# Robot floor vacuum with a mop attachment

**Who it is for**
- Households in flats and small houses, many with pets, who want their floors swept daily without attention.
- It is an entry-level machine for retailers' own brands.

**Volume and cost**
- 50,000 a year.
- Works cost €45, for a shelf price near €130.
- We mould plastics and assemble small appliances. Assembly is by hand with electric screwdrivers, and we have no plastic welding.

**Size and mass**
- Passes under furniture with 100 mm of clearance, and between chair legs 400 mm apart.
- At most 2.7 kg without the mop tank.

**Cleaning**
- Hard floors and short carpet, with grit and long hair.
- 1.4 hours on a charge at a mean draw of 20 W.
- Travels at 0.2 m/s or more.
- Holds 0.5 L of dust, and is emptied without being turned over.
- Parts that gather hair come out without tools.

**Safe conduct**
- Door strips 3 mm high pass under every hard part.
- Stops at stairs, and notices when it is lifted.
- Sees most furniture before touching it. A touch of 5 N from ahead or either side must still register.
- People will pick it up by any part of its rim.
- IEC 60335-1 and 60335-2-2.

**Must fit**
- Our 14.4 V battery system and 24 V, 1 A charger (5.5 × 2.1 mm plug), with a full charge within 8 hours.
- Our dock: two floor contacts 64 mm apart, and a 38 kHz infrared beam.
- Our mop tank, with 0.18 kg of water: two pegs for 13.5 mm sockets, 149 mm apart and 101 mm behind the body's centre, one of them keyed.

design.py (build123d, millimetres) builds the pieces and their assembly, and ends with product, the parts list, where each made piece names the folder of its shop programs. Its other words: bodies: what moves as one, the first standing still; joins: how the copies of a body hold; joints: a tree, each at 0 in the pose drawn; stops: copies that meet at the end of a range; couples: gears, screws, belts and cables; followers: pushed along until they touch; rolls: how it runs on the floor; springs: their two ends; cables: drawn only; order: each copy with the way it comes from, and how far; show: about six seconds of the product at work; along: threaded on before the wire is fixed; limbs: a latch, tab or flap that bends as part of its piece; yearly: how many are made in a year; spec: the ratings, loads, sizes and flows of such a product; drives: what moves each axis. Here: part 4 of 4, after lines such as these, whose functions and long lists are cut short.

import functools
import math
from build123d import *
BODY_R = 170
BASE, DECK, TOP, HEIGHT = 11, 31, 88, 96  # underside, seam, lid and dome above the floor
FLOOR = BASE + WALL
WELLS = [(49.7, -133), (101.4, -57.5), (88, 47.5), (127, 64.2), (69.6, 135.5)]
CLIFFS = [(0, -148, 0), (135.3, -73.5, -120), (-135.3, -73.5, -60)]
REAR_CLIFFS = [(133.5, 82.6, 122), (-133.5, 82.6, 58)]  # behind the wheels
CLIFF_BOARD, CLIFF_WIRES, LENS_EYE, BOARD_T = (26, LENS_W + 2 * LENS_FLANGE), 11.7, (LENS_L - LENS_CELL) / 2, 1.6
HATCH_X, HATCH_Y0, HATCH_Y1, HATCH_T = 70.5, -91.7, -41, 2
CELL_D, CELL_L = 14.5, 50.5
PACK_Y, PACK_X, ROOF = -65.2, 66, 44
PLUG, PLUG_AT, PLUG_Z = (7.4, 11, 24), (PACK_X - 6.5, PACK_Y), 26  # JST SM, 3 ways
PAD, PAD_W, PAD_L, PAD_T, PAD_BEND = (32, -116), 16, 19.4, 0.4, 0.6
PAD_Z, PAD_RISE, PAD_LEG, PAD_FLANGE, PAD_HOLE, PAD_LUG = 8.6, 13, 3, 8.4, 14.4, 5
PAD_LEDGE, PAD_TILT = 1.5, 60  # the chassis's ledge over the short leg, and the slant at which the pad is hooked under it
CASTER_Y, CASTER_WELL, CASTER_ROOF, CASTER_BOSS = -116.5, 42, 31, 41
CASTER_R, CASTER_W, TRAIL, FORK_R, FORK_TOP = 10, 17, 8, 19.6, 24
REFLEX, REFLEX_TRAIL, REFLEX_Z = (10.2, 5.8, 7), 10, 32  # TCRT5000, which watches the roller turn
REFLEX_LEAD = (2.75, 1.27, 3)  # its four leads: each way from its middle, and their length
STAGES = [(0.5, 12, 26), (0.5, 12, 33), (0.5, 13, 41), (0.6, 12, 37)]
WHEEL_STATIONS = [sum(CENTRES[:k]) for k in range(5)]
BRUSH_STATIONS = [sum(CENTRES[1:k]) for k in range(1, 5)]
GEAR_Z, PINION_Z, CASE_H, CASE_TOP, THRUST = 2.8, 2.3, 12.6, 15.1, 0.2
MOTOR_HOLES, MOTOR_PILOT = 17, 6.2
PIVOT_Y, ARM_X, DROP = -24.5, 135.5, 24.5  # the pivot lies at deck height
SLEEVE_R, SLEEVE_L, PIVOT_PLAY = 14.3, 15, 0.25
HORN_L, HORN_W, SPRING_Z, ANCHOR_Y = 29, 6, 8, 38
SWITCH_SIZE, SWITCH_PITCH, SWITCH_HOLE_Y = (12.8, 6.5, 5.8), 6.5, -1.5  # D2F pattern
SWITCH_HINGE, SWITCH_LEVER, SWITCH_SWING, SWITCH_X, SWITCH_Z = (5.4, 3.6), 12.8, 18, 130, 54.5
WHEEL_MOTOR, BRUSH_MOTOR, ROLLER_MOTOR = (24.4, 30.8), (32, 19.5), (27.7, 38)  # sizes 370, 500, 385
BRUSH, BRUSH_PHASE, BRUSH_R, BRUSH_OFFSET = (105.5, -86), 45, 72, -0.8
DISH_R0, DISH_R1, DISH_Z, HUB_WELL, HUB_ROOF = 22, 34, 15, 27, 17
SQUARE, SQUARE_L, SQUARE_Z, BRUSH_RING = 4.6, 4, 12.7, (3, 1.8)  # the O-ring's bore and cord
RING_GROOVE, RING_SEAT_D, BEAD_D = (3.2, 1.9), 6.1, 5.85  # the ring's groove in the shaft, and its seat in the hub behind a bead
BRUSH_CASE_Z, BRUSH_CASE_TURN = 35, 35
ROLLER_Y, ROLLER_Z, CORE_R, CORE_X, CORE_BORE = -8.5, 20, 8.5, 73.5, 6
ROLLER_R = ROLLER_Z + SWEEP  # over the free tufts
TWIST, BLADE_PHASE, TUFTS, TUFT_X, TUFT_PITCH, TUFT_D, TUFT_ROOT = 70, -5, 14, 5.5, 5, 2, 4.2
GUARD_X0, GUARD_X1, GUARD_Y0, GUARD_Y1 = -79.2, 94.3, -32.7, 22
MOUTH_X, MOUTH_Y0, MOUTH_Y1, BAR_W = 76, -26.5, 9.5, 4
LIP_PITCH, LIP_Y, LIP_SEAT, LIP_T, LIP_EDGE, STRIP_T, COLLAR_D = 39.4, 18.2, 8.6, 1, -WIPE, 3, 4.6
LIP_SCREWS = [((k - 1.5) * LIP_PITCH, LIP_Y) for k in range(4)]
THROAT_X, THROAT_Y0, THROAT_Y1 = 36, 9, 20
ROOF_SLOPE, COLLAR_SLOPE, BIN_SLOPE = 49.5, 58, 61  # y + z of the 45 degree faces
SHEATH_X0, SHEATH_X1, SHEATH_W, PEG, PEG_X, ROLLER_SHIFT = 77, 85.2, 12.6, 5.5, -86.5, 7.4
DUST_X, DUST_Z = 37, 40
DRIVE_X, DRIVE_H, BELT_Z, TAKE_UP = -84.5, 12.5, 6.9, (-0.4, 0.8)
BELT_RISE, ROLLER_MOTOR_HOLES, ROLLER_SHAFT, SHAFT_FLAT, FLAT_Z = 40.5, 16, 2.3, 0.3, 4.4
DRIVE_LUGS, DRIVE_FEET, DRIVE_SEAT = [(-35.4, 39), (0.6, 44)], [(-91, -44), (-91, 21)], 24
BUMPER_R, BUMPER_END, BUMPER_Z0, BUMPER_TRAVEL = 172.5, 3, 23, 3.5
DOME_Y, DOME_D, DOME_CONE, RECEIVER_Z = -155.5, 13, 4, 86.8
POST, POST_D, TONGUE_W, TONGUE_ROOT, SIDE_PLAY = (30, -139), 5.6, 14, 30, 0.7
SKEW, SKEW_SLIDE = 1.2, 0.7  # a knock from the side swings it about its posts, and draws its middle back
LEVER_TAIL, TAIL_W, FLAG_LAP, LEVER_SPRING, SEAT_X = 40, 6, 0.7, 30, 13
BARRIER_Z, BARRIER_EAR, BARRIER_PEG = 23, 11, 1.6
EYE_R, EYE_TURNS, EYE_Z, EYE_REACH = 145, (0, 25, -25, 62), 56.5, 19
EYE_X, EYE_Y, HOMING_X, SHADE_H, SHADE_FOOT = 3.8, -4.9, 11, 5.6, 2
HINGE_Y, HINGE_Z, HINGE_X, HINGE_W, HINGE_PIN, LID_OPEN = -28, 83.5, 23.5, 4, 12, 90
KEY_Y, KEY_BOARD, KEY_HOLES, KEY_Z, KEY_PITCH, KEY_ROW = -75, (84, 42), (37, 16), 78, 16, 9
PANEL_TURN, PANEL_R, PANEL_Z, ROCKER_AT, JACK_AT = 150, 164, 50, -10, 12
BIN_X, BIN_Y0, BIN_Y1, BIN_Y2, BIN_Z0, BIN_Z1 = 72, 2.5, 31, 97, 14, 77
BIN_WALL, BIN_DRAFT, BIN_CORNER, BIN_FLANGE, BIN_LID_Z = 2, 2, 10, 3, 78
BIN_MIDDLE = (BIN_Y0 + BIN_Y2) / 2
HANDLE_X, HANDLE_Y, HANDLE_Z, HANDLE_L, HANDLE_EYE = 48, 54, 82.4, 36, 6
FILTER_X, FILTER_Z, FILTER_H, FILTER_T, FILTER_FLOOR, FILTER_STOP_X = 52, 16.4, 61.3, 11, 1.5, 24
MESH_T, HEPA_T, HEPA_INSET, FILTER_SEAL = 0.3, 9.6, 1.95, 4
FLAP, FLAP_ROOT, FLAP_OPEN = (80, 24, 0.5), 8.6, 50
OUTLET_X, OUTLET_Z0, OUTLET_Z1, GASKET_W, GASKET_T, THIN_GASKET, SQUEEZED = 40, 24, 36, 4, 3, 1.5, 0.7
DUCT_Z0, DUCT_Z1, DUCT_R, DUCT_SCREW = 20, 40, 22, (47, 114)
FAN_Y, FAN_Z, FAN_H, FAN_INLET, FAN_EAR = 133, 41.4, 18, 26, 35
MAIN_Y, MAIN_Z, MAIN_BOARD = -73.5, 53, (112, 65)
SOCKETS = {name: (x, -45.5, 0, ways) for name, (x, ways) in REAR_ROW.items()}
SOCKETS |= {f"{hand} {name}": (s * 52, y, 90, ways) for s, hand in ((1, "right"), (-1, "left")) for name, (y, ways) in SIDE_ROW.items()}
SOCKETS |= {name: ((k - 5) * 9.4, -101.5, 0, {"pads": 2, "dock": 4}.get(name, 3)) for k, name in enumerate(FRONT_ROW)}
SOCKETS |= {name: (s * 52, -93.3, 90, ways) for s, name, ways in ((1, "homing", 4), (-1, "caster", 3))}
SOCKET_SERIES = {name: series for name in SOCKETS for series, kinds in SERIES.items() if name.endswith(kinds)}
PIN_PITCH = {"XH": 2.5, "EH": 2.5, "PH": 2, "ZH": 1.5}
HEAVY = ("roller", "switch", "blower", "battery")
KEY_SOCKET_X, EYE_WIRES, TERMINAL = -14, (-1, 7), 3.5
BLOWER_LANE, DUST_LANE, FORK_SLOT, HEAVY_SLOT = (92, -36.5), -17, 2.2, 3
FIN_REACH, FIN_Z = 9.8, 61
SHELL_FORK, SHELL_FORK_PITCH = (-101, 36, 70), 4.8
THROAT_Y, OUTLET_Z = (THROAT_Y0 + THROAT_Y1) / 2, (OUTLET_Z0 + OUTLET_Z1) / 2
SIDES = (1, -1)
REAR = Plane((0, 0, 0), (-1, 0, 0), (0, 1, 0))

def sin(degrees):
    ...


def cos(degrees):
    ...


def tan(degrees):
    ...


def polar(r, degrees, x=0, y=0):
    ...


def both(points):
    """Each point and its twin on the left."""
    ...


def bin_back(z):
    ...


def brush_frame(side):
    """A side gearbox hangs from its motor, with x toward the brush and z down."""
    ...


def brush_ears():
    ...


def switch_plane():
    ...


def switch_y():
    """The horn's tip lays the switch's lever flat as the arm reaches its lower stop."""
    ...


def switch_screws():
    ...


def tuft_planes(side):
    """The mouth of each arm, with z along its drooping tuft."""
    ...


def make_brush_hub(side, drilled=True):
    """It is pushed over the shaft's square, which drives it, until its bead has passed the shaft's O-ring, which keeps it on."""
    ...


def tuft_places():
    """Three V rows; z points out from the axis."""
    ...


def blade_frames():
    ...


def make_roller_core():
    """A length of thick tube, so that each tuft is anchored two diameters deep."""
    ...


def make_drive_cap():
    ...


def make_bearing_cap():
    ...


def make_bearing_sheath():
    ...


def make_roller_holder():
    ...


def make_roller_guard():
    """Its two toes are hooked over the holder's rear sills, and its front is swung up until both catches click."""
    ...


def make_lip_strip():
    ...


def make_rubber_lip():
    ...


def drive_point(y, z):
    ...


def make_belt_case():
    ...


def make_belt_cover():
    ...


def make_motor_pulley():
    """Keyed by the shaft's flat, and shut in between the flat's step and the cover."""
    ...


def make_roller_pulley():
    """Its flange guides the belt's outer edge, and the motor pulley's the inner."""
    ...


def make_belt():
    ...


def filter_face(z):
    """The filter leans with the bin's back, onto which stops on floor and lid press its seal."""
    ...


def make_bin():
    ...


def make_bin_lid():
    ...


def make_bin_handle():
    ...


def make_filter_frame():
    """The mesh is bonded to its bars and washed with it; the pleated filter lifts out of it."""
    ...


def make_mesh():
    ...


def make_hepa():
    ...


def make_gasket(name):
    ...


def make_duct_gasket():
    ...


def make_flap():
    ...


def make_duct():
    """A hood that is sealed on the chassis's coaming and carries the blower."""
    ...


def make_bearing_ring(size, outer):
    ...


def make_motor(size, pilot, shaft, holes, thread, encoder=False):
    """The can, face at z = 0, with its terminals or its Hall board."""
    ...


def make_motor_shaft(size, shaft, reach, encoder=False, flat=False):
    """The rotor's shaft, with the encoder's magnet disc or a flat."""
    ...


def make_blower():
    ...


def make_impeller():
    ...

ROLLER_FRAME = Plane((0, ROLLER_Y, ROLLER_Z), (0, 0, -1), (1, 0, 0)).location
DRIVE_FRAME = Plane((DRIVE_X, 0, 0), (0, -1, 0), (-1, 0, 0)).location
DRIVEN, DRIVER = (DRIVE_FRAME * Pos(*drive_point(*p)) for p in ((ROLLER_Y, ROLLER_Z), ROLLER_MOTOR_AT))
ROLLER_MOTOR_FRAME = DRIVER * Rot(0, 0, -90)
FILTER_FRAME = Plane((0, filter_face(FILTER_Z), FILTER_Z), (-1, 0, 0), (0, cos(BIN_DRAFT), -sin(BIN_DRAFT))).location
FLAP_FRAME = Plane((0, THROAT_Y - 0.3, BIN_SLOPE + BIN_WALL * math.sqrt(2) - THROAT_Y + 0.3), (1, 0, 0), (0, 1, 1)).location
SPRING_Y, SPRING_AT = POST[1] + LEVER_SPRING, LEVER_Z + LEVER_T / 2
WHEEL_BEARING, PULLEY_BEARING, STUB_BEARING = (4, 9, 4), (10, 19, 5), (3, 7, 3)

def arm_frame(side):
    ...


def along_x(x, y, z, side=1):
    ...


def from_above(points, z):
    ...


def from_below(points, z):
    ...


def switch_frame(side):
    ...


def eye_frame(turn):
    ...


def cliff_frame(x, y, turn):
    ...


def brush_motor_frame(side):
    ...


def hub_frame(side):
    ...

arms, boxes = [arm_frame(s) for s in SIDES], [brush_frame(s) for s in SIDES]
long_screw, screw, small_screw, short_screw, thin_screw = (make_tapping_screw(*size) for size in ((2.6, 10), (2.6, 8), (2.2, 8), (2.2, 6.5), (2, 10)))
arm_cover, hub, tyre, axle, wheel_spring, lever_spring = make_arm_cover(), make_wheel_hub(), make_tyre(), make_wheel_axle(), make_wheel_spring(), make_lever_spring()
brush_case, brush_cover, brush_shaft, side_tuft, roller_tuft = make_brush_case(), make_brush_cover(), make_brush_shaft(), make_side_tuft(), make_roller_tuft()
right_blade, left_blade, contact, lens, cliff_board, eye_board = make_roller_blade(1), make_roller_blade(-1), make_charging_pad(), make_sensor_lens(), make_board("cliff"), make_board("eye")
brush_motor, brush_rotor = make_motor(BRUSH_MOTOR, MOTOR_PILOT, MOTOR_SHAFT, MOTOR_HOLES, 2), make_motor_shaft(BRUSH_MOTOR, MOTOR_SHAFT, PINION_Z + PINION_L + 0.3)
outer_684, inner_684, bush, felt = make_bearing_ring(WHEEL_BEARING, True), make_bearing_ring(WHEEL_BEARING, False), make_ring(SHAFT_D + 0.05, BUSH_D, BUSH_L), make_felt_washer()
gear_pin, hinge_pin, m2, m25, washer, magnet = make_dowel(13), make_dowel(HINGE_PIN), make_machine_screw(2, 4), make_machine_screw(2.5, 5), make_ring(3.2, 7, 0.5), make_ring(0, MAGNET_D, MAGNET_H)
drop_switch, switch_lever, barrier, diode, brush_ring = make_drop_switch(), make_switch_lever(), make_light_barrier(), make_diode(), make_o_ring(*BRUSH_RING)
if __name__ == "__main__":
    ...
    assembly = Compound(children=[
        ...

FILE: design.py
        *[Pos(s * (ARM_X + SPRING_Z), PIVOT_Y + 1.5, DECK + HORN_L) * REAR.location * wheel_spring for s in SIDES],  # Wheel spring
        *[switch_frame(s) * drop_switch for s in SIDES],  # Drop switch
        *[switch_frame(s) * switch_lever for s in SIDES],  # Drop switch lever
        *[p * thin_screw for p in from_above(both(switch_screws()), SWITCH_Z + SWITCH_SIZE[2])],  # Drop switch screw
        *[b * brush_case for b in boxes],  # Brush gear case
        *[b * brush_cover for b in boxes],  # Brush gear cover
        *[p * screw for p in from_above(brush_ears(), BRUSH_CASE_Z)],  # Brush case screw
        *[brush_motor_frame(s) * brush_motor for s in SIDES],  # Brush motor
        *[b * brush_rotor for b in boxes],  # Brush motor shaft
        *[hub_frame(s) * Pos(0, 0, SQUARE_Z) * brush_shaft for s in SIDES],  # Brush shaft
        *[p * brush_ring for p in from_above(both([BRUSH]), SQUARE_Z + RING_GROOVE[1] / 2)],  # Brush ring
        *[p * felt for p in from_above(both([BRUSH]), HUB_ROOF - 1)],  # Felt washer
        hub_frame(1) * make_brush_hub(1),  # Right brush hub-1
        hub_frame(-1) * make_brush_hub(-1),  # Left brush hub-1
        *[hub_frame(s) * p * side_tuft for s in SIDES for p in tuft_planes(s)],  # Side tuft
        Location() * make_roller_holder(),  # Roller holder-1
        Location() * make_roller_guard(),  # Roller guard-1
        Location() * make_rubber_lip(),  # Rubber lip-1
        Location() * make_lip_strip(),  # Lip strip-1
        *[p * screw for p in from_below(LIP_SCREWS, LIP_SEAT - LIP_T - 1.3)],  # Lip screw
        ROLLER_FRAME * make_roller_core(),  # Roller core-1
        *[ROLLER_FRAME * f * right_blade for f in blade_frames()],  # Right roller blade
        *[ROLLER_FRAME * f * left_blade for f in blade_frames()],  # Left roller blade
        *[ROLLER_FRAME * p * roller_tuft for p in tuft_places()],  # Roller tuft
        along_x(-CORE_X, ROLLER_Y, ROLLER_Z, -1) * make_drive_cap(),  # Drive cap-1
        along_x(CORE_X, ROLLER_Y, ROLLER_Z) * make_bearing_cap(),  # Bearing cap-1
        along_x(SHEATH_X0, ROLLER_Y, ROLLER_Z) * make_bearing_sheath(),  # Bearing sheath-1
        DRIVE_FRAME * make_belt_case(),  # Belt case-1
        DRIVE_FRAME * make_belt_cover(),  # Belt cover-1
        *[DRIVE_FRAME * Pos(*drive_point(*p), DRIVE_H + 2) * small_screw for p in DRIVE_LUGS],  # Belt cover screw
        *[p * screw for p in from_above(DRIVE_FEET, DRIVE_SEAT + 2.35)],  # Belt case screw
        ROLLER_MOTOR_FRAME * make_motor(ROLLER_MOTOR, 10, ROLLER_SHAFT, ROLLER_MOTOR_HOLES, 2.5),  # Roller motor-1
        DRIVER * make_motor_shaft(ROLLER_MOTOR, ROLLER_SHAFT, DRIVE_H - 0.7, flat=True),  # Roller motor shaft-1
        *[DRIVER * Pos(s * ROLLER_MOTOR_HOLES / 2, 0, 2) * m25 for s in SIDES],  # Roller motor screw
        DRIVER * make_motor_pulley(),  # Motor pulley-1
        DRIVEN * make_roller_pulley(),  # Roller pulley-1
        DRIVE_FRAME * make_belt(),  # Belt-1
        DRIVEN * Pos(0, 0, 1) * make_bearing_ring(PULLEY_BEARING, True),  # Pulley bearing outer ring-1
        DRIVEN * Pos(0, 0, 1) * make_bearing_ring(PULLEY_BEARING, False),  # Pulley bearing inner ring-1
        DRIVEN * Pos(0, 0, DRIVE_H) * make_bearing_ring(STUB_BEARING, True),  # Stub bearing outer ring-1
        DRIVEN * Pos(0, 0, DRIVE_H) * make_bearing_ring(STUB_BEARING, False),  # Stub bearing inner ring-1
        along_x(DUST_X + 5.1, THROAT_Y, DUST_Z, -1) * diode,  # Dust lamp-1
        along_x(-DUST_X - 5.1, THROAT_Y, DUST_Z) * diode,  # Dust receiver-1
        Plane((0, THROAT_Y, COLLAR_SLOPE - THROAT_Y), (1, 0, 0), (0, 1, 1)).location * make_gasket("mouth"),  # Mouth gasket-1
        Location() * make_bin(),  # Bin-1
        FLAP_FRAME * make_flap(),  # Flap-1
        FILTER_FRAME * make_filter_frame(),  # Filter frame-1
        FILTER_FRAME * Pos(0, 0, FILTER_FLOOR) * make_mesh(),  # Mesh filter-1
        FILTER_FRAME * Pos(0, 0, FILTER_FLOOR + MESH_T) * make_hepa(),  # HEPA filter-1
        FILTER_FRAME * Pos(0, FILTER_H / 2, FILTER_FLOOR + MESH_T + HEPA_T) * make_gasket("filter"),  # Filter gasket-1
        Pos(0, BIN_MIDDLE, BIN_Z1) * make_gasket("lid"),  # Bin gasket-1
        Location() * make_bin_lid(),  # Bin lid-1
        Location() * make_bin_handle(),  # Bin handle-1
        *[along_x(s * (HANDLE_X + 2.9), HANDLE_Y, HANDLE_Z, s) * small_screw for s in SIDES],  # Handle screw
        Pos(0, 0, DUCT_Z0 - THIN_GASKET * SQUEEZED) * make_duct_gasket(),  # Duct gasket-1
        Location() * make_duct(),  # Duct-1
        *[p * screw for p in from_above(both([DUCT_SCREW]), DUCT_Z0 + 4)],  # Duct screw
        Plane((0, bin_back(OUTLET_Z) + GASKET_T * SQUEEZED, OUTLET_Z), (1, 0, 0), (0, -1, tan(BIN_DRAFT))).location * make_gasket("outlet"),  # Outlet gasket-1
        Pos(0, FAN_Y, DUCT_Z1) * make_gasket("fan"),  # Blower gasket-1
        Pos(0, FAN_Y, FAN_Z) * make_blower(),  # Blower-1
        Pos(0, FAN_Y, FAN_Z) * make_impeller(),  # Impeller-1
        *[p * screw for p in from_above(both([(FAN_EAR, FAN_Y)]), FAN_Z + 2)],  # Blower screw
    ])


# The product

BLACK, GLOSS, WHITE, SMOKE = "#242426 plastic", "#161618 plastic", "white plastic", "#15151a plastic"
POM, STEEL = "acetal (POM)", "cold-heading steel C10C"
MADE = {
    "Chassis": ("ABS", BLACK), "Top shell": ("ABS", BLACK), "Display panel": ("ABS", GLOSS), "Display window": ("PC", "clear"), "Top lid": ("ABS", GLOSS), "Battery hatch": ("ABS", BLACK), "Label": ("PET", "#c8c8c8 plastic"),
    "Charging pad": ("brass C260", "nickel"), "Sensor lens": ("PC", "#38383c plastic"), "Cliff board": ("FR4", BLACK), "Obstacle board": ("FR4", BLACK), "Main board": ("FR4", "green"), "Key board": ("FR4", "green"),
    "Nose board": ("FR4", BLACK), "Obstacle shade": ("ABS", BLACK),
    "Bumper": ("ABS", BLACK), "Bumper rim": ("ABS", "#2c2c2e plastic"), "Bumper strip": ("rubber EPDM", "black rubber"), "Bumper window": ("PC", SMOKE), "Receiver dome": ("PC", SMOKE),
    "Right bumper lever": (POM, BLACK), "Left bumper lever": (POM, BLACK), "Lever spring": ("stainless steel 304", "stainless steel"),
    "Caster fork": ("PA6", GLOSS), "Caster roller": (POM, GLOSS), "Caster axle": (STEEL, "zinc steel"), "Caster stem": (STEEL, "zinc steel"),
    "Right wheel housing": ("ABS", BLACK), "Left wheel housing": ("ABS", BLACK), "Right wheel cover": ("ABS", BLACK), "Left wheel cover": ("ABS", BLACK),
    "Right gear arm": ("PA6-GF30", GLOSS), "Left gear arm": ("PA6-GF30", GLOSS), "Arm cover": ("PA6-GF30", GLOSS), "Pinion": ("brass C360", "brass"),
    "First gear": (POM, WHITE), "Second gear": ("PA6", WHITE), "Third gear": (POM, WHITE), "Output gear": ("PA6", WHITE),
    "Wheel axle": (STEEL, "zinc steel"), "Wheel hub": ("PA6", BLACK), "Tyre": ("rubber NR", "#2c2c2e rubber"), "Wheel spring": ("stainless steel 304", "stainless steel"),
    "Brush gear case": (POM, BLACK), "Brush gear cover": ("ABS", BLACK), "Brush shaft": (STEEL, "zinc steel"), "Felt washer": ("felt", "grey felt"), "Right brush hub": ("PA6", BLACK), "Left brush hub": ("PA6", BLACK),
    "Roller holder": ("ABS", BLACK), "Roller guard": ("ABS", BLACK), "Rubber lip": ("rubber EPDM", "black rubber"), "Lip strip": ("ABS", BLACK), "Roller core": ("ABS", "#f0c818 plastic"),
    "Right roller blade": ("rubber NBR", "#b4b4b8 rubber"), "Left roller blade": ("rubber NBR", "#b4b4b8 rubber"), "Drive cap": ("ABS", BLACK), "Bearing cap": ("ABS", BLACK), "Bearing sheath": (POM, BLACK),
    "Belt case": ("ABS", BLACK), "Belt cover": ("ABS", BLACK), "Motor pulley": (POM, WHITE), "Roller pulley": (POM, WHITE),
    "Bin": ("ABS", "clear"), "Flap": ("rubber NR", "black rubber"), "Filter frame": ("ABS", "grey plastic"), "Bin lid": ("ABS", "dark grey plastic"), "Bin handle": ("ABS", "grey plastic"), "Duct": ("ABS", BLACK),
    **{f"{name} gasket": ("foam", "black foam") for name in ("Mouth", "Bin", "Filter", "Outlet", "Duct", "Blower")},
}
STANDARD = {
    "TAPPING 2.6x10": ["Shell screw", "Housing screw", "Wheel cover screw"],
    "TAPPING 2.6x8": ["Hatch screw", "Main board screw", "Post screw", "Brush case screw", "Lip screw", "Belt case screw", "Duct screw", "Blower screw"],
    "TAPPING 2.2x8": ["Key board screw", "Gear cover screw", "Belt cover screw", "Handle screw", "Obstacle board screw", "Rim screw", "Barrier screw"], "TAPPING 2.2x6.5": ["Pad screw"], "TAPPING 2x10": ["Drop switch screw"],
    "ISO7045 M2x4": ["Motor screw"], "ISO7045 M2.5x5": ["Roller motor screw"],  # both set with thread locker
    "ISO7089 M3": ["Post washer"], "ISO4035 M8x1": ["Jack nut"], "ORING 3x0.8": ["Caster ring"], "ORING 3x1.8": ["Brush ring"],
    "ISO2338 2x12": ["Lid pin"], "ISO2338 2x13": ["Gear pin"], "MAGNET 8x3": ["Magnet"], "SWITCH rocker": ["Power switch"], "JACK 5.5x2.1": ["Charging jack"],
    "BEARING 684": ["Bearing outer ring", "Bearing inner ring"], "BEARING 6800": ["Pulley bearing outer ring", "Pulley bearing inner ring"], "BEARING 683": ["Stub bearing outer ring", "Stub bearing inner ring"],
}


def unit(name, material, finish, grams, **more):
    return {"bought": name, "material": material, "finish": finish, "grams": grams, **more}


def motor_unit(piece, name, grams, holes, d, pitch):
    threads = [{"male": False, "d": d, "pitch": pitch, "from": [0, s * holes / 2, 0], "to": [0, s * holes / 2, -3.5]} for s in SIDES]
    return {piece: unit(name, "steel", "zinc steel", grams, threads=threads), piece + " shaft": unit(name, "steel", "steel", 0.7)}


BLOWER, DROP_SWITCH = "brushless motor 14.4 V 10 W with centrifugal fan, volute and driver", "microswitch D2F-01L with hinge lever 30 V 0.1 A"
pieces = {name: {"folder": name.lower().replace(" ", "_"), "material": material, "finish": finish} for name, (material, finish) in MADE.items()}
pieces |= {name: {"bought": part} for part, names in STANDARD.items() for name in names}
for name in ("Shell screw", "Wheel cover screw"):
    pieces[name]["finish"] = "blackened steel"
pieces |= {
    **motor_unit("Wheel motor", "DC motor 370 12 V 3 W 4900 rpm with Hall encoder", 54, MOTOR_HOLES, 2, 0.4),
    **motor_unit("Brush motor", "DC motor 500 12 V 1 W 4300 rpm", 45, MOTOR_HOLES, 2, 0.4),
    **motor_unit("Roller motor", "DC motor 385 14.4 V 7 W 5000 rpm", 78, ROLLER_MOTOR_HOLES, 2.5, 0.45),
    "Blower": unit(BLOWER, "PBT", BLACK, 110), "Impeller": unit(BLOWER, "PBT", WHITE, 6),
    "Battery": unit("NiMH battery pack 14.4 V 2000 mAh, 12 AA cells, with resettable fuse and thermistor", "steel", "#2f7d3c plastic", 345),
    "Drop switch": unit(DROP_SWITCH, "PBT", "black plastic", 0.5), "Drop switch lever": unit(DROP_SWITCH, "stainless steel", "stainless steel", 0.1),
    "Battery plug": unit("panel connector pair JST SM 2.5 mm, 3 ways, 3 A", "PA6", "black plastic", 1.5),
    "Light barrier": unit("slotted photo interrupter 3.3 V, 5 mm gap", "PC", "black plastic", 1),
    "Dust lamp": unit("infrared LED 3 mm 940 nm 20 mA", "epoxy", "clear", 0.1), "Dust receiver": unit("infrared phototransistor 3 mm", "epoxy", "black plastic", 0.1),
    "Dock receiver": unit("infrared receiver 38 kHz 3.3 V", "epoxy", "black plastic", 0.4),
    "Caster sensor": unit("reflective infrared sensor TCRT5000, 3.3 V 20 mA", "PC", "black plastic", 0.5),
    "Bush": unit("sintered bronze bush 4 x 7 x 3", "bronze", "bronze", 0.5), "Axle bush": unit("sintered bronze bush 3 x 6 x 3", "bronze", "bronze", 0.4),
    "Belt": unit("toothed belt 1.5GT, 1.5 mm pitch, 4 mm wide, 94 teeth", "rubber", "black rubber", 1),
    "Side tuft": unit("nylon bristle bundle, 0.2 mm filament", "PA6", WHITE, 0.5),
    "Roller tuft": unit(f"nylon bristle tuft with wire anchor, 0.15 mm filament, free length {ROLLER_R - TUFT_ROOT:g} mm", "PA6", "black plastic", 0.05),
    "Mesh filter": unit("nylon filter mesh", "PA6", "grey plastic", 0.7), "HEPA filter": unit("pleated HEPA filter", "paper", "white paper", 9),
}


def copies(name, first, last=None):
    """Copies 1 to first, or first to last."""
    return [f"{name}-{k}" for k in (range(first, last + 1) if last else range(1, first + 1))]


def hinge(name, on, at, axis, **more):
    return {"name": name, "type": "hinge", "on": on, "moves": name, "at": list(at), "axis": list(axis), **more}


def slide(name, at, axis, travel, **more):
    return {"name": name, "type": "slide", "on": "frame", "moves": name, "at": list(at), "axis": list(axis), "range": [0, travel], **more}


def put(names, way=None, travel=0, **more):
    return {"put": [names] if isinstance(names, str) else names, **({"from": list(way), "travel": travel} if way else {}), **more}


UP, DOWN = (0, 0, 1), (0, 0, -1)
TUFT_COUNT = 6 * TUFTS
bodies = {
    "frame": [],
    "bumper": ["Bumper-1", "Bumper rim-1", *copies("Rim screw", 6), "Bumper strip-1", "Bumper window-1", "Receiver dome-1", "Dock receiver-1"],
    "caster": ["Caster fork-1", "Caster axle-1", "Caster stem-1", "Caster ring-1"], "caster roller": ["Caster roller-1"],
    "roller": ["Roller core-1", *copies("Right roller blade", 3), *copies("Left roller blade", 3), *copies("Roller tuft", TUFT_COUNT), "Drive cap-1", "Bearing cap-1", "Bearing inner ring-3",
               "Roller pulley-1", "Pulley bearing inner ring-1", "Stub bearing inner ring-1"],
    "roller rotor": ["Roller motor shaft-1", "Motor pulley-1"], "impeller": ["Impeller-1"], "lid": ["Top lid-1", "Magnet-2"],
    "bin": ["Bin-1", "Flap-1", "Filter frame-1", "Mesh filter-1", "HEPA filter-1", "Filter gasket-1", "Bin gasket-1", "Bin lid-1"], "handle": ["Bin handle-1", *copies("Handle screw", 2)],
}
joints = [
    {"name": "bumper", "type": "turn-slide", "on": "frame", "moves": "bumper", "at": [0, POST[1], DECK + 1], "axis": [0, 1, 0], "about": list(UP),
     "range": {"slide": [0, BUMPER_TRAVEL], "turn": [-SKEW, SKEW]}, "after": {"bumper.slide": SKEW_SLIDE}},
    hinge("caster", "frame", (0, CASTER_Y, CASTER_ROOF), UP), hinge("caster roller", "caster", (0, CASTER_Y + TRAIL, CASTER_R), (1, 0, 0)),
    hinge("roller", "frame", (0, ROLLER_Y, ROLLER_Z), (1, 0, 0)), hinge("roller rotor", "frame", DRIVER.position, (1, 0, 0)), hinge("impeller", "frame", (0, FAN_Y, FAN_Z + FAN_H), UP),
    hinge("lid", "frame", (0, HINGE_Y, HINGE_Z), (1, 0, 0), range=[0, LID_OPEN], holds_by="hand"),  # shut, the two magnets hold it
    slide("bin", (0, HANDLE_Y, BIN_Z0), UP, TOP - BIN_Z0 + 4, comes_out=True, holds_by="hand", after={"lid": LID_OPEN}),
    hinge("handle", "bin", (0, HANDLE_Y, HANDLE_Z), (-1, 0, 0), range=[0, 180], holds_by="hand", after={"lid": LID_OPEN}),
]
couples = [{"follows": "roller rotor", "drive": "roller", "between": ["Motor pulley-1", "Roller pulley-1"], "belt": "Belt-1"}]
stops = [{"joint": "bumper.slide", "at": at, "between": ["Bumper-1", "Chassis-1"]} for at in (0, BUMPER_TRAVEL)]
stops += [{"joint": "lid", "at": 0, "between": ["Top lid-1", "Top shell-1"]}, {"joint": "lid", "at": LID_OPEN, "between": ["Top lid-1", "Display panel-1"]}, {"joint": "bin", "at": 0, "between": ["Bin-1", "Chassis-1"]}]
drives = [{"joint": "roller", "by": ["Roller motor-1", "Roller motor shaft-1"], "rated": 0.035, "peak": 0.17, "speed": 7770},
          {"joint": "impeller", "by": ["Blower-1", "Impeller-1"], "rated": 0.0044, "peak": 0.012, "speed": 78000}]
followers, springs, modules = [], [], []
joins = [
    ["Label-1", "Chassis-1", "glue"], ["Display window-1", "Display panel-1", "glue"], ["Magnet-1", "Top shell-1", "glue"], ["Magnet-2", "Top lid-1", "glue"], ["Power switch-1", "Top shell-1", "snap"],
    ["Battery plug-1", "Chassis-1", "snap"],
    *([c, "Display panel-1", "press"] for c in copies("Lid pin", 2)),
    *([c, "Chassis-1", "glue"] for c in [*copies("Sensor lens", 10), "Caster sensor-1", "Dust lamp-1", "Dust receiver-1", "Mouth gasket-1"]),  # the glue also fills the slots over the dust pair
    *([f"Cliff board-{(k + 1) // 2}", f"Sensor lens-{k}", "glue"] for k in range(1, 11)),
    *([c, "Bumper-1", "glue"] for c in ("Bumper strip-1", "Bumper window-1", "Receiver dome-1")), ["Dock receiver-1", "Receiver dome-1", "glue"],
    ["Caster axle-1", "Caster fork-1", "press"], ["Caster stem-1", "Caster fork-1", "press"], ["Caster ring-1", "Caster stem-1", "press"],
    ["Roller holder-1", "Chassis-1", "snap"], ["Roller guard-1", "Roller holder-1", "snap"],
    *([c, "Roller core-1", "glue"] for c in [*copies("Right roller blade", 3), *copies("Left roller blade", 3), "Drive cap-1", "Bearing cap-1"]),
    *([c, "Roller core-1", "press"] for c in copies("Roller tuft", TUFT_COUNT)),  # each is stapled: its anchor bites into the hole's wall
    ["Bearing inner ring-3", "Bearing cap-1", "press"], ["Bearing outer ring-3", "Bearing sheath-1", "press"], ["Motor pulley-1", "Roller motor shaft-1", "press"],
    ["Pulley bearing outer ring-1", "Belt case-1", "press"], ["Pulley bearing inner ring-1", "Roller pulley-1", "press"],
    ["Stub bearing outer ring-1", "Belt cover-1", "press"], ["Stub bearing inner ring-1", "Roller pulley-1", "press"],
    ["Flap-1", "Bin-1", "glue"],  # along its root only
    ["Bin gasket-1", "Bin-1", "glue"], ["Bin lid-1", "Bin-1", "snap"], ["Mesh filter-1", "Filter frame-1", "glue"], ["Filter gasket-1", "HEPA filter-1", "glue"],
    ["Outlet gasket-1", "Duct-1", "glue"], ["Blower gasket-1", "Duct-1", "glue"], ["Duct gasket-1", "Chassis-1", "glue"],
]


def gear_train(out_body, on, frame, stations, axis, case, cover, bush, motor, gears, pins, screws, n):
    """Bodies, hinges, couples and joins of one gearbox, and the steps that fill and close it."""
    inward = tuple((frame * Pos(0, 0, 1)).position - frame.position)
    behind = tuple(-v for v in inward)
    stator, rotor, pinion, output = motor.format(""), motor.format(" shaft"), f"Pinion-{n}", f"Output gear-{n}"
    names = [f"{out_body} rotor", *(f"{out_body} gear {k + 1}" for k in range(len(gears))), out_body]
    wheels = [pinion, *gears, output]
    bodies.update({names[0]: [rotor, pinion], **{name: [gear] for name, gear in zip(names[1:], gears)}})
    joints.extend(hinge(name, on, (frame * Pos(x, 0, GEAR_Z + 2)).position, axis) for name, x in zip(names, stations))
    couples.extend({"follows": names[k], "drive": names[k + 1], "ratio": -big / small, "between": wheels[k:k + 2]} for k, (_, small, big) in reversed(list(enumerate(STAGES[1 - len(stations):]))))
    joins.append([pinion, rotor, "glue"])  # retaining compound, which spares the motor's bearings the force of a press
    joins.extend([[bush, cover, "press"], *([pin, case, "press"] for pin in pins)])
    first = [put(case), put([stator, rotor], behind, 30), put(copies("Motor screw", 2 * n - 1, 2 * n), inward, 20), put(pinion, inward, 20), put(pins, inward, 20)]
    close = [{"group": f"{out_body} cover", "steps": [put(cover), put(bush, inward if on == "frame" else behind, 10)]}, put(f"@{out_body} cover", inward, 20), put(screws, inward, 20)]
    return first, close, inward, behind

for k, (side, hand) in enumerate(zip(SIDES, ("right", "left")), 1):
    Hand, arm, wheel, brush, lever = hand.title(), f"{hand} arm", f"{hand} wheel", f"{hand} brush", f"{hand} lever"
    case, housing, plate, hub, finger = (f"{Hand} {name}-1" for name in ("gear arm", "wheel housing", "wheel cover", "brush hub", "bumper lever"))

    # Wheel module
    pins, screws, gears = copies("Gear pin", 3 * k - 2, 3 * k), copies("Gear cover screw", 3 * k - 2, 3 * k), [f"{name} gear-{k}" for name in ("First", "Second", "Third")]
    bodies[arm] = [case, f"Arm cover-{k}", f"Wheel motor-{k}", f"Axle bush-{k}", f"Bearing outer ring-{k}", *pins, *screws, *copies("Motor screw", 2 * k - 1, 2 * k)]
    bodies[wheel] = [f"Tyre-{k}", f"Wheel hub-{k}", f"Wheel axle-{k}", f"Output gear-{k}", f"Bearing inner ring-{k}"]
    bodies[f"{hand} drop switch"] = [f"Drop switch lever-{k}"]
    joints += [hinge(arm, "frame", (side * (ARM_X - SLEEVE_L / 2), PIVOT_Y, DECK), (-1, 0, 0), range=[0, DROP], lifted=True),  # 0 is standing, on the upper stop; lifted, it hangs at the other
               hinge(f"{hand} drop switch", "frame", (switch_frame(side) * Pos(*SWITCH_HINGE, SWITCH_SIZE[2] / 2)).position, (0, 0, side), range=[0, SWITCH_SWING])]
    first, close, out, inboard = gear_train(wheel, arm, arm_frame(side), WHEEL_STATIONS, (1, 0, 0), case, f"Arm cover-{k}", f"Axle bush-{k}", f"Wheel motor{{}}-{k}", gears, pins, screws, k)
    joins += [[f"Tyre-{k}", f"Wheel hub-{k}", "press"], [f"Bearing outer ring-{k}", case, "press"],
              *([f"{name}-{k}", f"Wheel axle-{k}", "press"] for name in ("Wheel hub", "Output gear", "Bearing inner ring"))]
    stops += [{"joint": arm, "at": at, "between": [case, housing]} for at in (0, DROP)]
    followers += [{"joint": f"{hand} drop switch", "between": [f"Drop switch lever-{k}", case], "toward": -1}]
    springs += [{"copy": f"Wheel spring-{k}", "from": [arm, [side * (ARM_X + SPRING_Z), PIVOT_Y + 1.5, DECK + HORN_L]], "to": ["frame", [side * (ARM_X + SPRING_Z), ANCHOR_Y - 1.5, DECK + HORN_L]]}]
    drives += [{"joint": wheel, "by": [f"Wheel motor-{k}", f"Wheel motor shaft-{k}"], "rated": 0.18, "peak": 0.3, "speed": 505}]  # the controller cuts it at 0.4 A
    modules += [
        {"group": wheel, "steps": [put(f"Wheel hub-{k}"), put(f"Tyre-{k}", inboard, 20), put(f"Wheel axle-{k}", inboard, 35)]},
        {"group": arm, "steps": [*first, put([f"Bearing outer ring-{k}", f"Bearing inner ring-{k}"], inboard, 20), put(f"@{wheel}", inboard, 35),
                                 put(gears[0], out, 20), put(gears[2], out, 20), put(gears[1], out, 20), put(f"Output gear-{k}", out, 20), *close]},
        {"group": f"{hand} module", "steps": [put(housing), put(f"@{arm}", DOWN, 70), put(plate, DOWN, 40), put(copies("Wheel cover screw", 3 * k - 2, 3 * k), DOWN, 20),
                                              put([f"Drop switch-{k}", f"Drop switch lever-{k}"], UP, 20), put(copies("Drop switch screw", 2 * k - 1, 2 * k), UP, 20), put(f"Wheel spring-{k}", UP, 20)]},
    ]

    # Side brush
    n, tufts = k + 2, copies("Side tuft", 3 * k - 2, 3 * k)
    pins, screws, gears = copies("Gear pin", 2 * k + 5, 2 * k + 6), copies("Gear cover screw", 2 * k + 5, 2 * k + 6), [f"{name} gear-{n}" for name in ("Second", "Third")]
    bodies[brush] = [hub, f"Brush shaft-{k}", f"Brush ring-{k}", f"Output gear-{n}", *tufts]
    first, close, _, _ = gear_train(brush, "frame", brush_frame(side), BRUSH_STATIONS, (0, 0, -side), f"Brush gear case-{k}", f"Brush gear cover-{k}", f"Bush-{k}", f"Brush motor{{}}-{k}", gears, pins, screws, n)
    joins += [[f"Output gear-{n}", f"Brush shaft-{k}", "press"], [f"Brush ring-{k}", f"Brush shaft-{k}", "press"], [hub, f"Brush ring-{k}", "press"],
              [f"Felt washer-{k}", f"Brush gear cover-{k}", "glue"], *([t, hub, "glue"] for t in tufts)]
    drives += [{"joint": brush, "by": [f"Brush motor-{k}", f"Brush motor shaft-{k}"], "rated": 0.035, "peak": 0.2, "speed": 960}]
    modules += [
        {"group": f"{hand} shaft", "steps": [put(f"Brush shaft-{k}"), put(f"Brush ring-{k}", UP, 25)]},
        {"group": f"{hand} gearbox", "steps": [*first, put(gears[0], DOWN, 20), put(f"Output gear-{n}", DOWN, 20), put(gears[1], DOWN, 20), *close, put(f"Felt washer-{k}", DOWN, 10), put(f"@{hand} shaft", DOWN, 25)]},
        {"group": brush, "steps": [put(hub), *(put(t, (hub_frame(side) * p * Pos(0, 0, 1)).position - (hub_frame(side) * p).position, 12) for t, p in zip(tufts, tuft_planes(side)))]},
    ]

    # Bumper lever
    bodies[lever] = [finger]
    joints += [hinge(lever, "frame", (side * POST[0], POST[1], SPRING_AT), (0, 0, side), range=[-2, 4])]
    stops += [{"joint": "bumper.turn", "at": side * SKEW, "between": ["Bumper-1", housing]}]
    followers += [{"joint": lever, "between": [finger, "Bumper-1"], "toward": -1}]
    springs += [{"copy": f"Lever spring-{k}", "from": [lever, [side * (POST[0] - TAIL_W / 2), SPRING_Y, SPRING_AT]], "to": ["frame", [side * SEAT_X, SPRING_Y, SPRING_AT]]}]

RIGHT, LEFT, AHEAD, BEHIND = (1, 0, 0), (-1, 0, 0), (0, -1, 0), (0, 1, 0)
tuft_ways = [(ROLLER_FRAME * p * Pos(0, 0, 1)).position - (ROLLER_FRAME * p).position for p in tuft_places()]
blade_ways = [(0, sin(a), -cos(a)) for a in (120 * k + BLADE_PHASE + TWIST / 2 for k in range(3))]
panel_way, filter_back, filter_up = (*polar(1, PANEL_TURN), 0), (0, cos(BIN_DRAFT), -sin(BIN_DRAFT)), (0, sin(BIN_DRAFT), cos(BIN_DRAFT))
order = [
    *modules,
    {"group": "caster", "steps": [put("Caster fork-1"), put("Caster stem-1", UP, 15), put("Caster roller-1", DOWN, 25), put("Caster axle-1", RIGHT, 35), put("Caster ring-1", UP, 10)]},
    {"group": "belt cover", "steps": [put("Belt cover-1"), put(["Stub bearing outer ring-1", "Stub bearing inner ring-1"], RIGHT, 10)]},
    {"group": "belt drive", "steps": [put("Belt case-1"), put(["Pulley bearing outer ring-1", "Pulley bearing inner ring-1"], LEFT, 20), put(["Roller motor-1", "Roller motor shaft-1"], RIGHT, 20),
                                      put(copies("Roller motor screw", 2), LEFT, 20), put("Motor pulley-1", LEFT, 20), put("Belt-1", LEFT, 15), put("Roller pulley-1", LEFT, 20),
                                      put("@belt cover", LEFT, 15), put(copies("Belt cover screw", 2), LEFT, 15)]},
    {"group": "sheath", "steps": [put("Bearing sheath-1"), put(["Bearing outer ring-3", "Bearing inner ring-3"], LEFT, 15)]},
    {"group": "roller", "steps": [put("Roller core-1"), *(put([f"Roller tuft-{2 * TUFTS * row + k + 1}", f"Roller tuft-{2 * TUFTS * row + TUFTS + k + 1}"], tuft_ways[2 * TUFTS * row + k], 15) for row in range(3) for k in range(TUFTS)),
                                  *(put([f"Right roller blade-{k}", f"Left roller blade-{k}"], way, 25) for k, way in enumerate(blade_ways, 1)),
                                  put("Drive cap-1", LEFT, 15), put("Bearing cap-1", RIGHT, 15), put("@sheath", RIGHT, 15)]},
    {"group": "guard", "steps": [put("Roller guard-1"), put("Rubber lip-1", DOWN, 10), put("Lip strip-1", DOWN, 10), put(copies("Lip screw", 4), DOWN, 15)]},
    {"group": "bumper", "steps": [put("Bumper-1"), put("Bumper window-1", BEHIND, 180), put("Bumper strip-1", AHEAD, 175), put("Receiver dome-1", UP, 10), put("Dock receiver-1", DOWN, 15)]},
    {"group": "cover", "steps": [put("Display panel-1"), put("Display window-1", UP, 10), put("Top lid-1", BEHIND, 0, path=[[0, 0, -4], [0, 30, 0]]), put("Lid pin-1", RIGHT, 18), put("Lid pin-2", LEFT, 18), put("Magnet-2", DOWN, 10)]},
    {"group": "top", "steps": [put("Top shell-1"), put("Magnet-1", UP, 15), put("@cover", UP, 25), put("Key board-1", DOWN, 60), put(copies("Key board screw", 4), DOWN, 20),
                               put(["Power switch-1", "Charging jack-1"], panel_way, 25), put("Jack nut-1", [-v for v in panel_way], 10)]},
    {"group": "pleats", "steps": [put("HEPA filter-1"), put("Filter gasket-1", filter_back, 10)]},
    {"group": "filter", "steps": [put("Filter frame-1"), put("Mesh filter-1", filter_back, 15), put("@pleats", filter_back, 15)]},
    {"group": "bin lid", "steps": [put("Bin lid-1"), put("Bin handle-1", UP, 10), put("Handle screw-1", RIGHT, 15), put("Handle screw-2", LEFT, 15)]},
    {"group": "bin", "steps": [put("Bin-1"), put("Flap-1", UP, 40), put("@filter", filter_up, 68), put("Bin gasket-1", UP, 10), put("@bin lid", UP, 15)]},
    put("Chassis-1"), put("Label-1", DOWN, 10), put([*copies("Sensor lens", 10), "Caster sensor-1", "Dust lamp-1", "Dust receiver-1"], UP, 60),
    *(put(c, (0, -cos(PAD_TILT), sin(PAD_TILT)), 70, turn={"at": [0, PAD[1] + PAD_L / 2 - PAD_LEDGE, PAD_Z + PAD_LEG], "axis": [-1, 0, 0], "angle": PAD_TILT}) for c in copies("Charging pad", 2)),
    put([*copies("Pad screw", 2), *copies("Cliff board", 5), "Mouth gasket-1"], UP, 50), put(copies("Light barrier", 2), UP, 50), put(copies("Barrier screw", 2), UP, 45),
    put("@caster", DOWN, 45), put("Battery plug-1", UP, 45), put("@belt drive", UP, 70), put(copies("Belt case screw", 2), UP, 60),
    put("@right module", UP, 80), put("@left module", UP, 80), put(copies("Housing screw", 8), UP, 45), put("@right gearbox", UP, 60), put("@left gearbox", UP, 60), put(copies("Brush case screw", 4), UP, 40),
    put("Duct gasket-1", UP, 50), put("Duct-1", UP, 50), put(copies("Duct screw", 2), UP, 45), put(["Outlet gasket-1", "Blower gasket-1"], UP, 50), put(["Blower-1", "Impeller-1"], UP, 40), put(copies("Blower screw", 2), UP, 35),
    put("@bumper", UP, 60), put("Bumper rim-1", DOWN, 30), put(copies("Rim screw", 6), DOWN, 20),
    *(put(f"{hand} bumper lever-1", path=[[0, 0, 7], [-2.5 * s, 0.6, 0], [0, 0, 26], [0, 28, 0], [0, 0, 25]]) for s, hand in zip(SIDES, ("Right", "Left"))),
    put(copies("Lever spring", 2), UP, 50), put(copies("Post washer", 2), UP, 50), put(copies("Post screw", 2), UP, 50),
    *(put(name, path=[[0, 0, 4], [*polar(12, turn + 90), 0], [0, 0, 30]])
      for k, turn in enumerate(EYE_TURNS) for name in (f"Obstacle board-{k}" if k else "Nose board-1", f"Obstacle shade-{k + 1}")),
    put(copies("Obstacle board screw", 4), UP, 35),
    put("Main board-1", UP, 35), put(copies("Main board screw", 4), UP, 30), put("@bin", UP, 75), put("@top", UP, 70), put(copies("Shell screw", 10), DOWN, 70),
    put("Battery-1", DOWN, 45), put("Battery hatch-1", DOWN, 20, path=[[0, -3, -1], [0, 0, -20]], turn={"at": [0, HATCH_Y1, FLOOR], "axis": [1, 0, 0], "angle": 12}), put(copies("Hatch screw", 2), DOWN, 20),
    put("Roller holder-1", DOWN, 45), put("@roller", path=[[ROLLER_SHIFT, 0, 0], [0, 0, -45]]),
    put("@guard", path=[[0, -1.2, -0.3], [0, 0, -25]], turn={"at": [0, GUARD_Y1, BASE + 0.8], "axis": [1, 0, 0], "angle": 15}), put("@right brush", DOWN, 20), put("@left brush", DOWN, 20),
]


def rounded_way(corners, radius):
    """Points and headings along a run of straights with round bends; a corner is (x, y, z) or (x, y, z, body)."""
    points = [Vector(*c[:3]) for c in corners]
    on = [c[3] if len(c) > 3 else "frame" for c in corners]
    runs = [b - a for a, b in zip(points, points[1:])]
    ways = [r.normalized() for r in runs]
    through = [(on[0], points[0], ways[0])]
    for k in range(1, len(runs)):
        back = min(radius * tan(ways[k - 1].get_angle(ways[k]) / 2), runs[k - 1].length * (0.48 if k > 1 else 0.9), runs[k].length * (0.48 if k < len(runs) - 1 else 0.9))
        through += [(on[k], points[k] - ways[k - 1] * back, ways[k - 1]), (on[k], points[k] + ways[k] * back, ways[k])]
    return [[body, [round(v, 2) for v in p], [round(v, 3) for v in way]] for body, p, way in [*through, (on[-1], points[-1], ways[-1])]]


def harness(socket, colours, high, way, ends, first=0):
    """One wire from each pin of a socket of the main board: up to the lane at that height, in a bundle two wide along the way, and through its own last corners."""
    x, y, turn, ways = SOCKETS[socket]
    pitch, d = PIN_PITCH[SOCKET_SERIES[socket]], 1.4 if socket in HEAVY else 1
    wires = []
    for k, (colour, end) in enumerate(zip(colours, ends)):
        pin, aside, above = polar((first + k - (ways - 1) / 2) * pitch, turn, x, y), (k % 2 - 0.5) * d, (k // 2 - (len(colours) - 1) // 2 / 2) * d
        lane = [(c[0] + aside, c[1] + aside, c[2] + above, *c[3:]) for c in way]
        wires.append({"d": d, "finish": f"{colour} plastic", "through": rounded_way([(*pin, MAIN_Z + BOARD_T), (*pin, high + above), *lane, *end], 3.6 * d)})
    return wires


def point(frame, x, y, z):
    return tuple((frame * Pos(x, y, z)).position)


def drop_to(x, y, z, high, *body):
    return (x, y, high, *body), (x, y, z, *body)


def cliff_ends(k, high):
    return [drop_to(*point(cliff_frame(*(CLIFFS + REAR_CLIFFS)[k]), CLIFF_WIRES, 2 * n, 0), high) for n in (-1, 0, 1)]


def eye_ends(k, high, x=EYE_WIRES[0]):
    return [drop_to(*point(eye_frame(EYE_TURNS[k]), x + 2 * n, EYE_WIRES[1], BOARD_T), high) for n in (-1, 0, 1)]


def reflex_ends():
    """The caster sensor's anode, cathode, collector and emitter: its lamp lies toward -x, its receiver toward +x."""
    return [(n * REFLEX_LEAD[0], CASTER_Y + REFLEX_TRAIL + s * REFLEX_LEAD[1], REFLEX_Z + REFLEX[2] + REFLEX_LEAD[2]) for n in (-1, 1) for s in (-1, 1)]


def through_fin(side, way, z):
    """Across the slot ahead of (-1) or behind (1) the screw well beside a wheel."""
    return [(side * (WELLS[1][0] + x), WELLS[1][1] + way * FIN_REACH, z) for x in (-12, 8)]


def panel_loop(k):
    """The slack of the rocker's (0) or the jack's (1) lead lies on the roller bay's roof; then the lead rises into the shell's fork."""
    x, y, fork = 3.5 * k - 14, 2.6 * k - 9.4, SHELL_FORK[0] + (0.5 - k) * SHELL_FORK_PITCH
    return [(x, -38, 68), (x, -28, 50.5), (x, y, 50.5), (-66, y, 50.5), (-80, y, 64), (fork, y, 64), (fork, SHELL_FORK[1] - 14, SHELL_FORK[2]), (fork, SHELL_FORK[1] + 14, SHELL_FORK[2])]


def pack_loop(n):
    """Folded at the pack's end, and long enough to lay the pack beside its bay and reach the plug."""
    x, y, low, high = PLUG_AT[0], PACK_Y + 2.5 * n, PLUG_Z - 8.5 - 1.5 * n, ROOF - 6 + 1.5 * n
    fold = PACK_Y - 17 - 1.5 * n
    return [(x, y, PLUG_Z), (x, y, low), (x, fold, low), (x, fold, high), (CELL_L + 3.1, PACK_Y - 8, high), (CELL_L + 3.1, PACK_Y + 7, high), (CELL_L + 1, PACK_Y + 12, high)]


# Rails
#   CHG    24 V 1 A from the jack or the floor pads; an MC34063 step-down stage, which ends each pulse at 0.54 A, charges the pack at 0.42 A.
#          Left to itself it only floats the pack at 15.9 V; the controller lets it charge fully or stops it, by the pack's volts and warmth
#   VSW    14.4 V from the pack through a 3 A fuse and the rocker, which stops every drive; 1.4 A mean, 3 A until the controller cuts a stalled drive
#   +3V3   by a step-down converter from VSW or CHG, so that a flat pack is charged too; it shuts down under 11 V and spares the cells.
#          0.3 A: controller, encoders, receivers, key board, sounder, and the pulsed infrared lamps
# Loads and inputs, by socket
#   wheel    DRV8870 bridge with shunt, 0.25 A, cut at 0.4 A, 1.2 A stalled; six cores with the Hall encoder's supply and two channels
#   brush    low-side switch with shunt and diode, 0.1 A, 0.5 A stalled;  roller likewise, 0.5 A, 2.2 A stalled;  blower likewise, 0.7 A
#            The left brush motor's wires are crossed, so that both brushes sweep inward
#   drop, barrier, caster, dock    digital inputs;  homing    3.3 V and two digital inputs;  cliff, eye, dust    lamp supply and an analogue input each;  rear cliffs    two of each
#   caster   lamp supply to the anode, input to the collector, ground to the emitter and by a link to the cathode
#   keys     3.3 V and a serial line
#   battery  both poles and the thermistor, through a plug in its bay
# Only the leads of keys, rocker and jack go to the top. Their loops let it be held 150 mm up while they are plugged in
# A missing bin or a blocked inlet is told from the blower's current
PAIR, THREE, FOUR, SIX = ("red", "black"), ("red", "yellow", "black"), ("red", "black", "white", "green"), ("red", "black", "grey", "orange", "yellow", "green")
PACK_WIRES, plug_ways = ("red", "black", "white"), [PACK_Y + 2.5 * n for n in (-1, 0, 1)]
roller_ends = [point(ROLLER_MOTOR_FRAME, s * TERMINAL, ROLLER_MOTOR[0] / 2 - 4, -ROLLER_MOTOR[1] - 3) for s in SIDES]
on_panel = lambda x, y, z: point(switch_plane().location, x, y, z)
anode, cathode, collector, emitter = reflex_ends()
cables = [
    *harness("battery", PACK_WIRES, 70, [], [drop_to(PLUG_AT[0], y, PLUG_Z + PLUG[2], 70) for y in plug_ways]),
    *({"d": 1.4, "finish": f"{colour} plastic", "through": rounded_way(pack_loop(n), 5)} for n, colour in enumerate(PACK_WIRES, -1)),
    *harness("keys", FOUR, 66, [(12, -37, 66), (12, -31, 49.6), (66, -31, 49.6), (66, -22.5, 49.6), (8, -22.5, 49.6), (7, -26, KEY_Z + 2.4)],
             [[(x, -46, KEY_Z + 2.4), (x, KEY_Y + KEY_BOARD[1] / 2 - 6.5, KEY_Z + 0.6)] for x in (KEY_SOCKET_X + n for n in (3, 1, -1, -3))]),
    *harness("dock", ("black", "red", "yellow"), 66, [(-21, -119, 66), (-21, -137, 58), (-19, -155, 66, "bumper")], [drop_to(2 * n, DOME_Y, RECEIVER_Z - 4, 66.4, "bumper") for n in (-1, 0, 1)]),
    *harness("front cliff", THREE, 66, [(19, -117, 66), (19, -128, 46)], cliff_ends(0, 44)),
    *(wire for k, name in enumerate(("front eye", "right eye", "left eye")) for wire in harness(name, THREE, 68, [], eye_ends(k, 68))),
    *harness("wall eye", THREE, 68, [(60, -88, 68), *through_fin(1, -1, FIN_Z + 3.5)], eye_ends(3, 66)),
    *harness("homing", THREE, 72, [(42, -109, 72)], eye_ends(0, 72, HOMING_X), first=1),
    *harness("caster", THREE, 72, [(-42, -109, 72), (-6, -111, 72)], [[(n * REFLEX_LEAD[0], -111.5, 50), end] for n, end in enumerate((anode, collector, emitter), -1)]),
    {"d": 1, "finish": "black plastic", "through": rounded_way([emitter, cathode], 0)},
    *harness("roller", PAIR, 71, [], [[(-32, -44, 71), (-32, y - 1.5, z), (x, y, z)] for x, y, z in roller_ends]),
    *harness("switch", ("red", "red"), 68, panel_loop(0), [[on_panel(ROCKER_AT + s * TERMINAL, 0, z) for z in (-31, -17)] for s in SIDES]),
    *harness("jack", PAIR, 68, [*panel_loop(1), (-138, 53, 69)], [drop_to(*on_panel(JACK_AT + s, 3.1, -11), 67) for s in SIDES]),
    *harness("blower", PAIR, 71, [(-3, BLOWER_LANE[1], 71), (2, BLOWER_LANE[1], 48), (*BLOWER_LANE, 48), (BLOWER_LANE[0], 2, 48),
                                  *((WELLS[2][0] + FIN_REACH, y, FIN_Z) for y in (30, 104)), (40, FAN_Y - 8, 69)], [[(11, FAN_Y - 2 * s, FAN_Z + FAN_H + 9.6)] for s in SIDES]),
    # Above the blower's lead as far as the tail; there the left board's wires cross behind the bin
    *harness("rear cliffs", 2 * THREE, 62, [(24, BLOWER_LANE[1], 62), (33, BLOWER_LANE[1], 50.5), (*BLOWER_LANE, 50.5), (BLOWER_LANE[0], 2, 50.5),
                                            *((WELLS[2][0] + FIN_REACH, y, FIN_Z + 2.5) for y in (30, 92))],
             [*([(76, 107, 63 + 1.2 * n), (-76, 107, 63 + 1.2 * n), (-100, 102, 38 + 1.2 * n), *end] for n, end in enumerate(cliff_ends(4, 38), -1)), *cliff_ends(3, FIN_Z + 2.5)]),
    *harness("pads", PAIR, 69, [], [drop_to(-s * (PAD[0] + PAD_LUG), PAD[1] - PAD_HOLE, PAD_Z + PAD_RISE, 69) for s in SIDES]),
]
for side, hand in zip(SIDES, ("right", "left")):
    arm = f"{hand} arm"
    plugs = [point(arm_frame(side), 2 * n - 5, side * 9.6, -WHEEL_MOTOR[1] - 3.2) for n in range(6)]
    cables += [
        *harness(f"{hand} wheel", SIX, 67, through_fin(side, 1, FIN_Z), [[(side * 109, y, 62), *drop_to(x, y, z, 52, arm)] for x, y, z in plugs]),
        *harness(f"{hand} drop", ("blue", "black"), 70, [*through_fin(side, 1, FIN_Z + 3), (side * 118, -38, 68), (side * 118, -9, 68)],
                 [drop_to(side * (SWITCH_X + n * 5.08), switch_y() + 5.5, SWITCH_Z + 3.1, 68) for n in (-1, 0)]),
        *harness(f"{hand} cliff", THREE, 65, [(side * 62, -91, 65), *through_fin(side, -1, FIN_Z), (side * 117, -78, 50)], cliff_ends(1 + (side < 0), 46)),
        *harness(f"{hand} barrier", THREE, 65, [(side * 37, -112, 65), (side * 38, -116, 27)], [[(side * (POST[0] + 2 * n), POST[1] + LEVER_TAIL - 6.5, BARRIER_Z + 2)] for n in (-1, 0, 1)]),
        *harness(f"{hand} brush", PAIR, 70, [], [drop_to(*point(brush_motor_frame(side), side * s * TERMINAL, BRUSH_MOTOR[0] / 2 - 4, -BRUSH_MOTOR[1] - 3), 70) for s in SIDES]),
        *harness("dust", ("blue", "black"), 66, [(side * 4, -33, 66), (side * 4, DUST_LANE, 47.6), (side * 43, DUST_LANE, 47.6), (side * 58, -4, 47.6), (side * 58, 6.5, 48.4)],
                 [[(side * 58, THROAT_Y + n, DUST_Z + 1), (side * (DUST_X + 8.1), THROAT_Y + n, DUST_Z)] for n in (-1.25, 1.25)], first=1 - side),
    ]

product = {
    "name": "H.Koenig robot vacuum", "yearly": 50000,
    "pieces": pieces, "bodies": bodies, "joins": joins, "joints": joints, "stops": stops, "couples": couples, "followers": followers, "springs": springs, "drives": drives, "cables": cables, "order": order,
    "limbs": [{"name": "flap", "of": "Flap-1", "box": [[-FLAP[0], -FLAP_ROOT, -1], [FLAP[0], FLAP[1], 2]], "at": point(FLAP_FRAME, 0, -FLAP_ROOT, FLAP[2]), "axis": [1, 0, 0], "range": [0, FLAP_OPEN]}],
    "rolls": {"along": list(AHEAD), "wheels": [["right wheel", "Tyre-1"], ["left wheel", "Tyre-2"], ["caster roller", "Caster roller-1"]]},
    "show": [
        {"move": {"roll": 250, "right brush": 1440, "left brush": 1440, "roller": 2880, "impeller": 7200, "flap": FLAP_OPEN}, "seconds": 2.5, "steady": True},
        {"move": {"bumper.slide": BUMPER_TRAVEL}, "seconds": 0.3}, {"move": {"bumper.slide": SKEW_SLIDE}, "seconds": 0.2},
        {"move": {"bumper.turn": SKEW}, "seconds": 0.2}, {"move": {"bumper.turn": 0}, "seconds": 0.2},
        {"move": {"roll": 150, "bumper.slide": 0, "caster": 180, "right brush": 2160, "left brush": 2160, "roller": 4320, "impeller": 10800}, "seconds": 1.2, "steady": True},
        {"move": {"right arm": DROP, "left arm": DROP, "flap": 0}, "seconds": 0.4}, {"move": {"right arm": 0, "left arm": 0}, "seconds": 0.3},
        {"move": {"lid": LID_OPEN}, "seconds": 0.8}, {"move": {"handle": 90}, "seconds": 0.4}, {"move": {"bin": TOP - BIN_Z0 + 4}, "seconds": 0.8},
    ],
    "spec": {"size": [None, 2 * BODY_R, HEIGHT], "grams": 2450, "volts": 14.4, "watts": 20, "run_hours": 1.4, "flows": [
        {"of": "air", "bar": 0.01, "in": [THROAT_X / 2, MOUTH_Y1 - 2, BASE], "out": [0, filter_face(DECK) - 10, DECK], "open": {"flap": FLAP_OPEN}, "bore": 4},
        {"of": "air", "bar": 0.01, "in": [0, bin_back(OUTLET_Z) - BIN_WALL - 1.2, OUTLET_Z], "out": [DUCT_R, FAN_Y + DUCT_R + 8, FAN_Z + FAN_H / 2], "bore": 4}]},
}
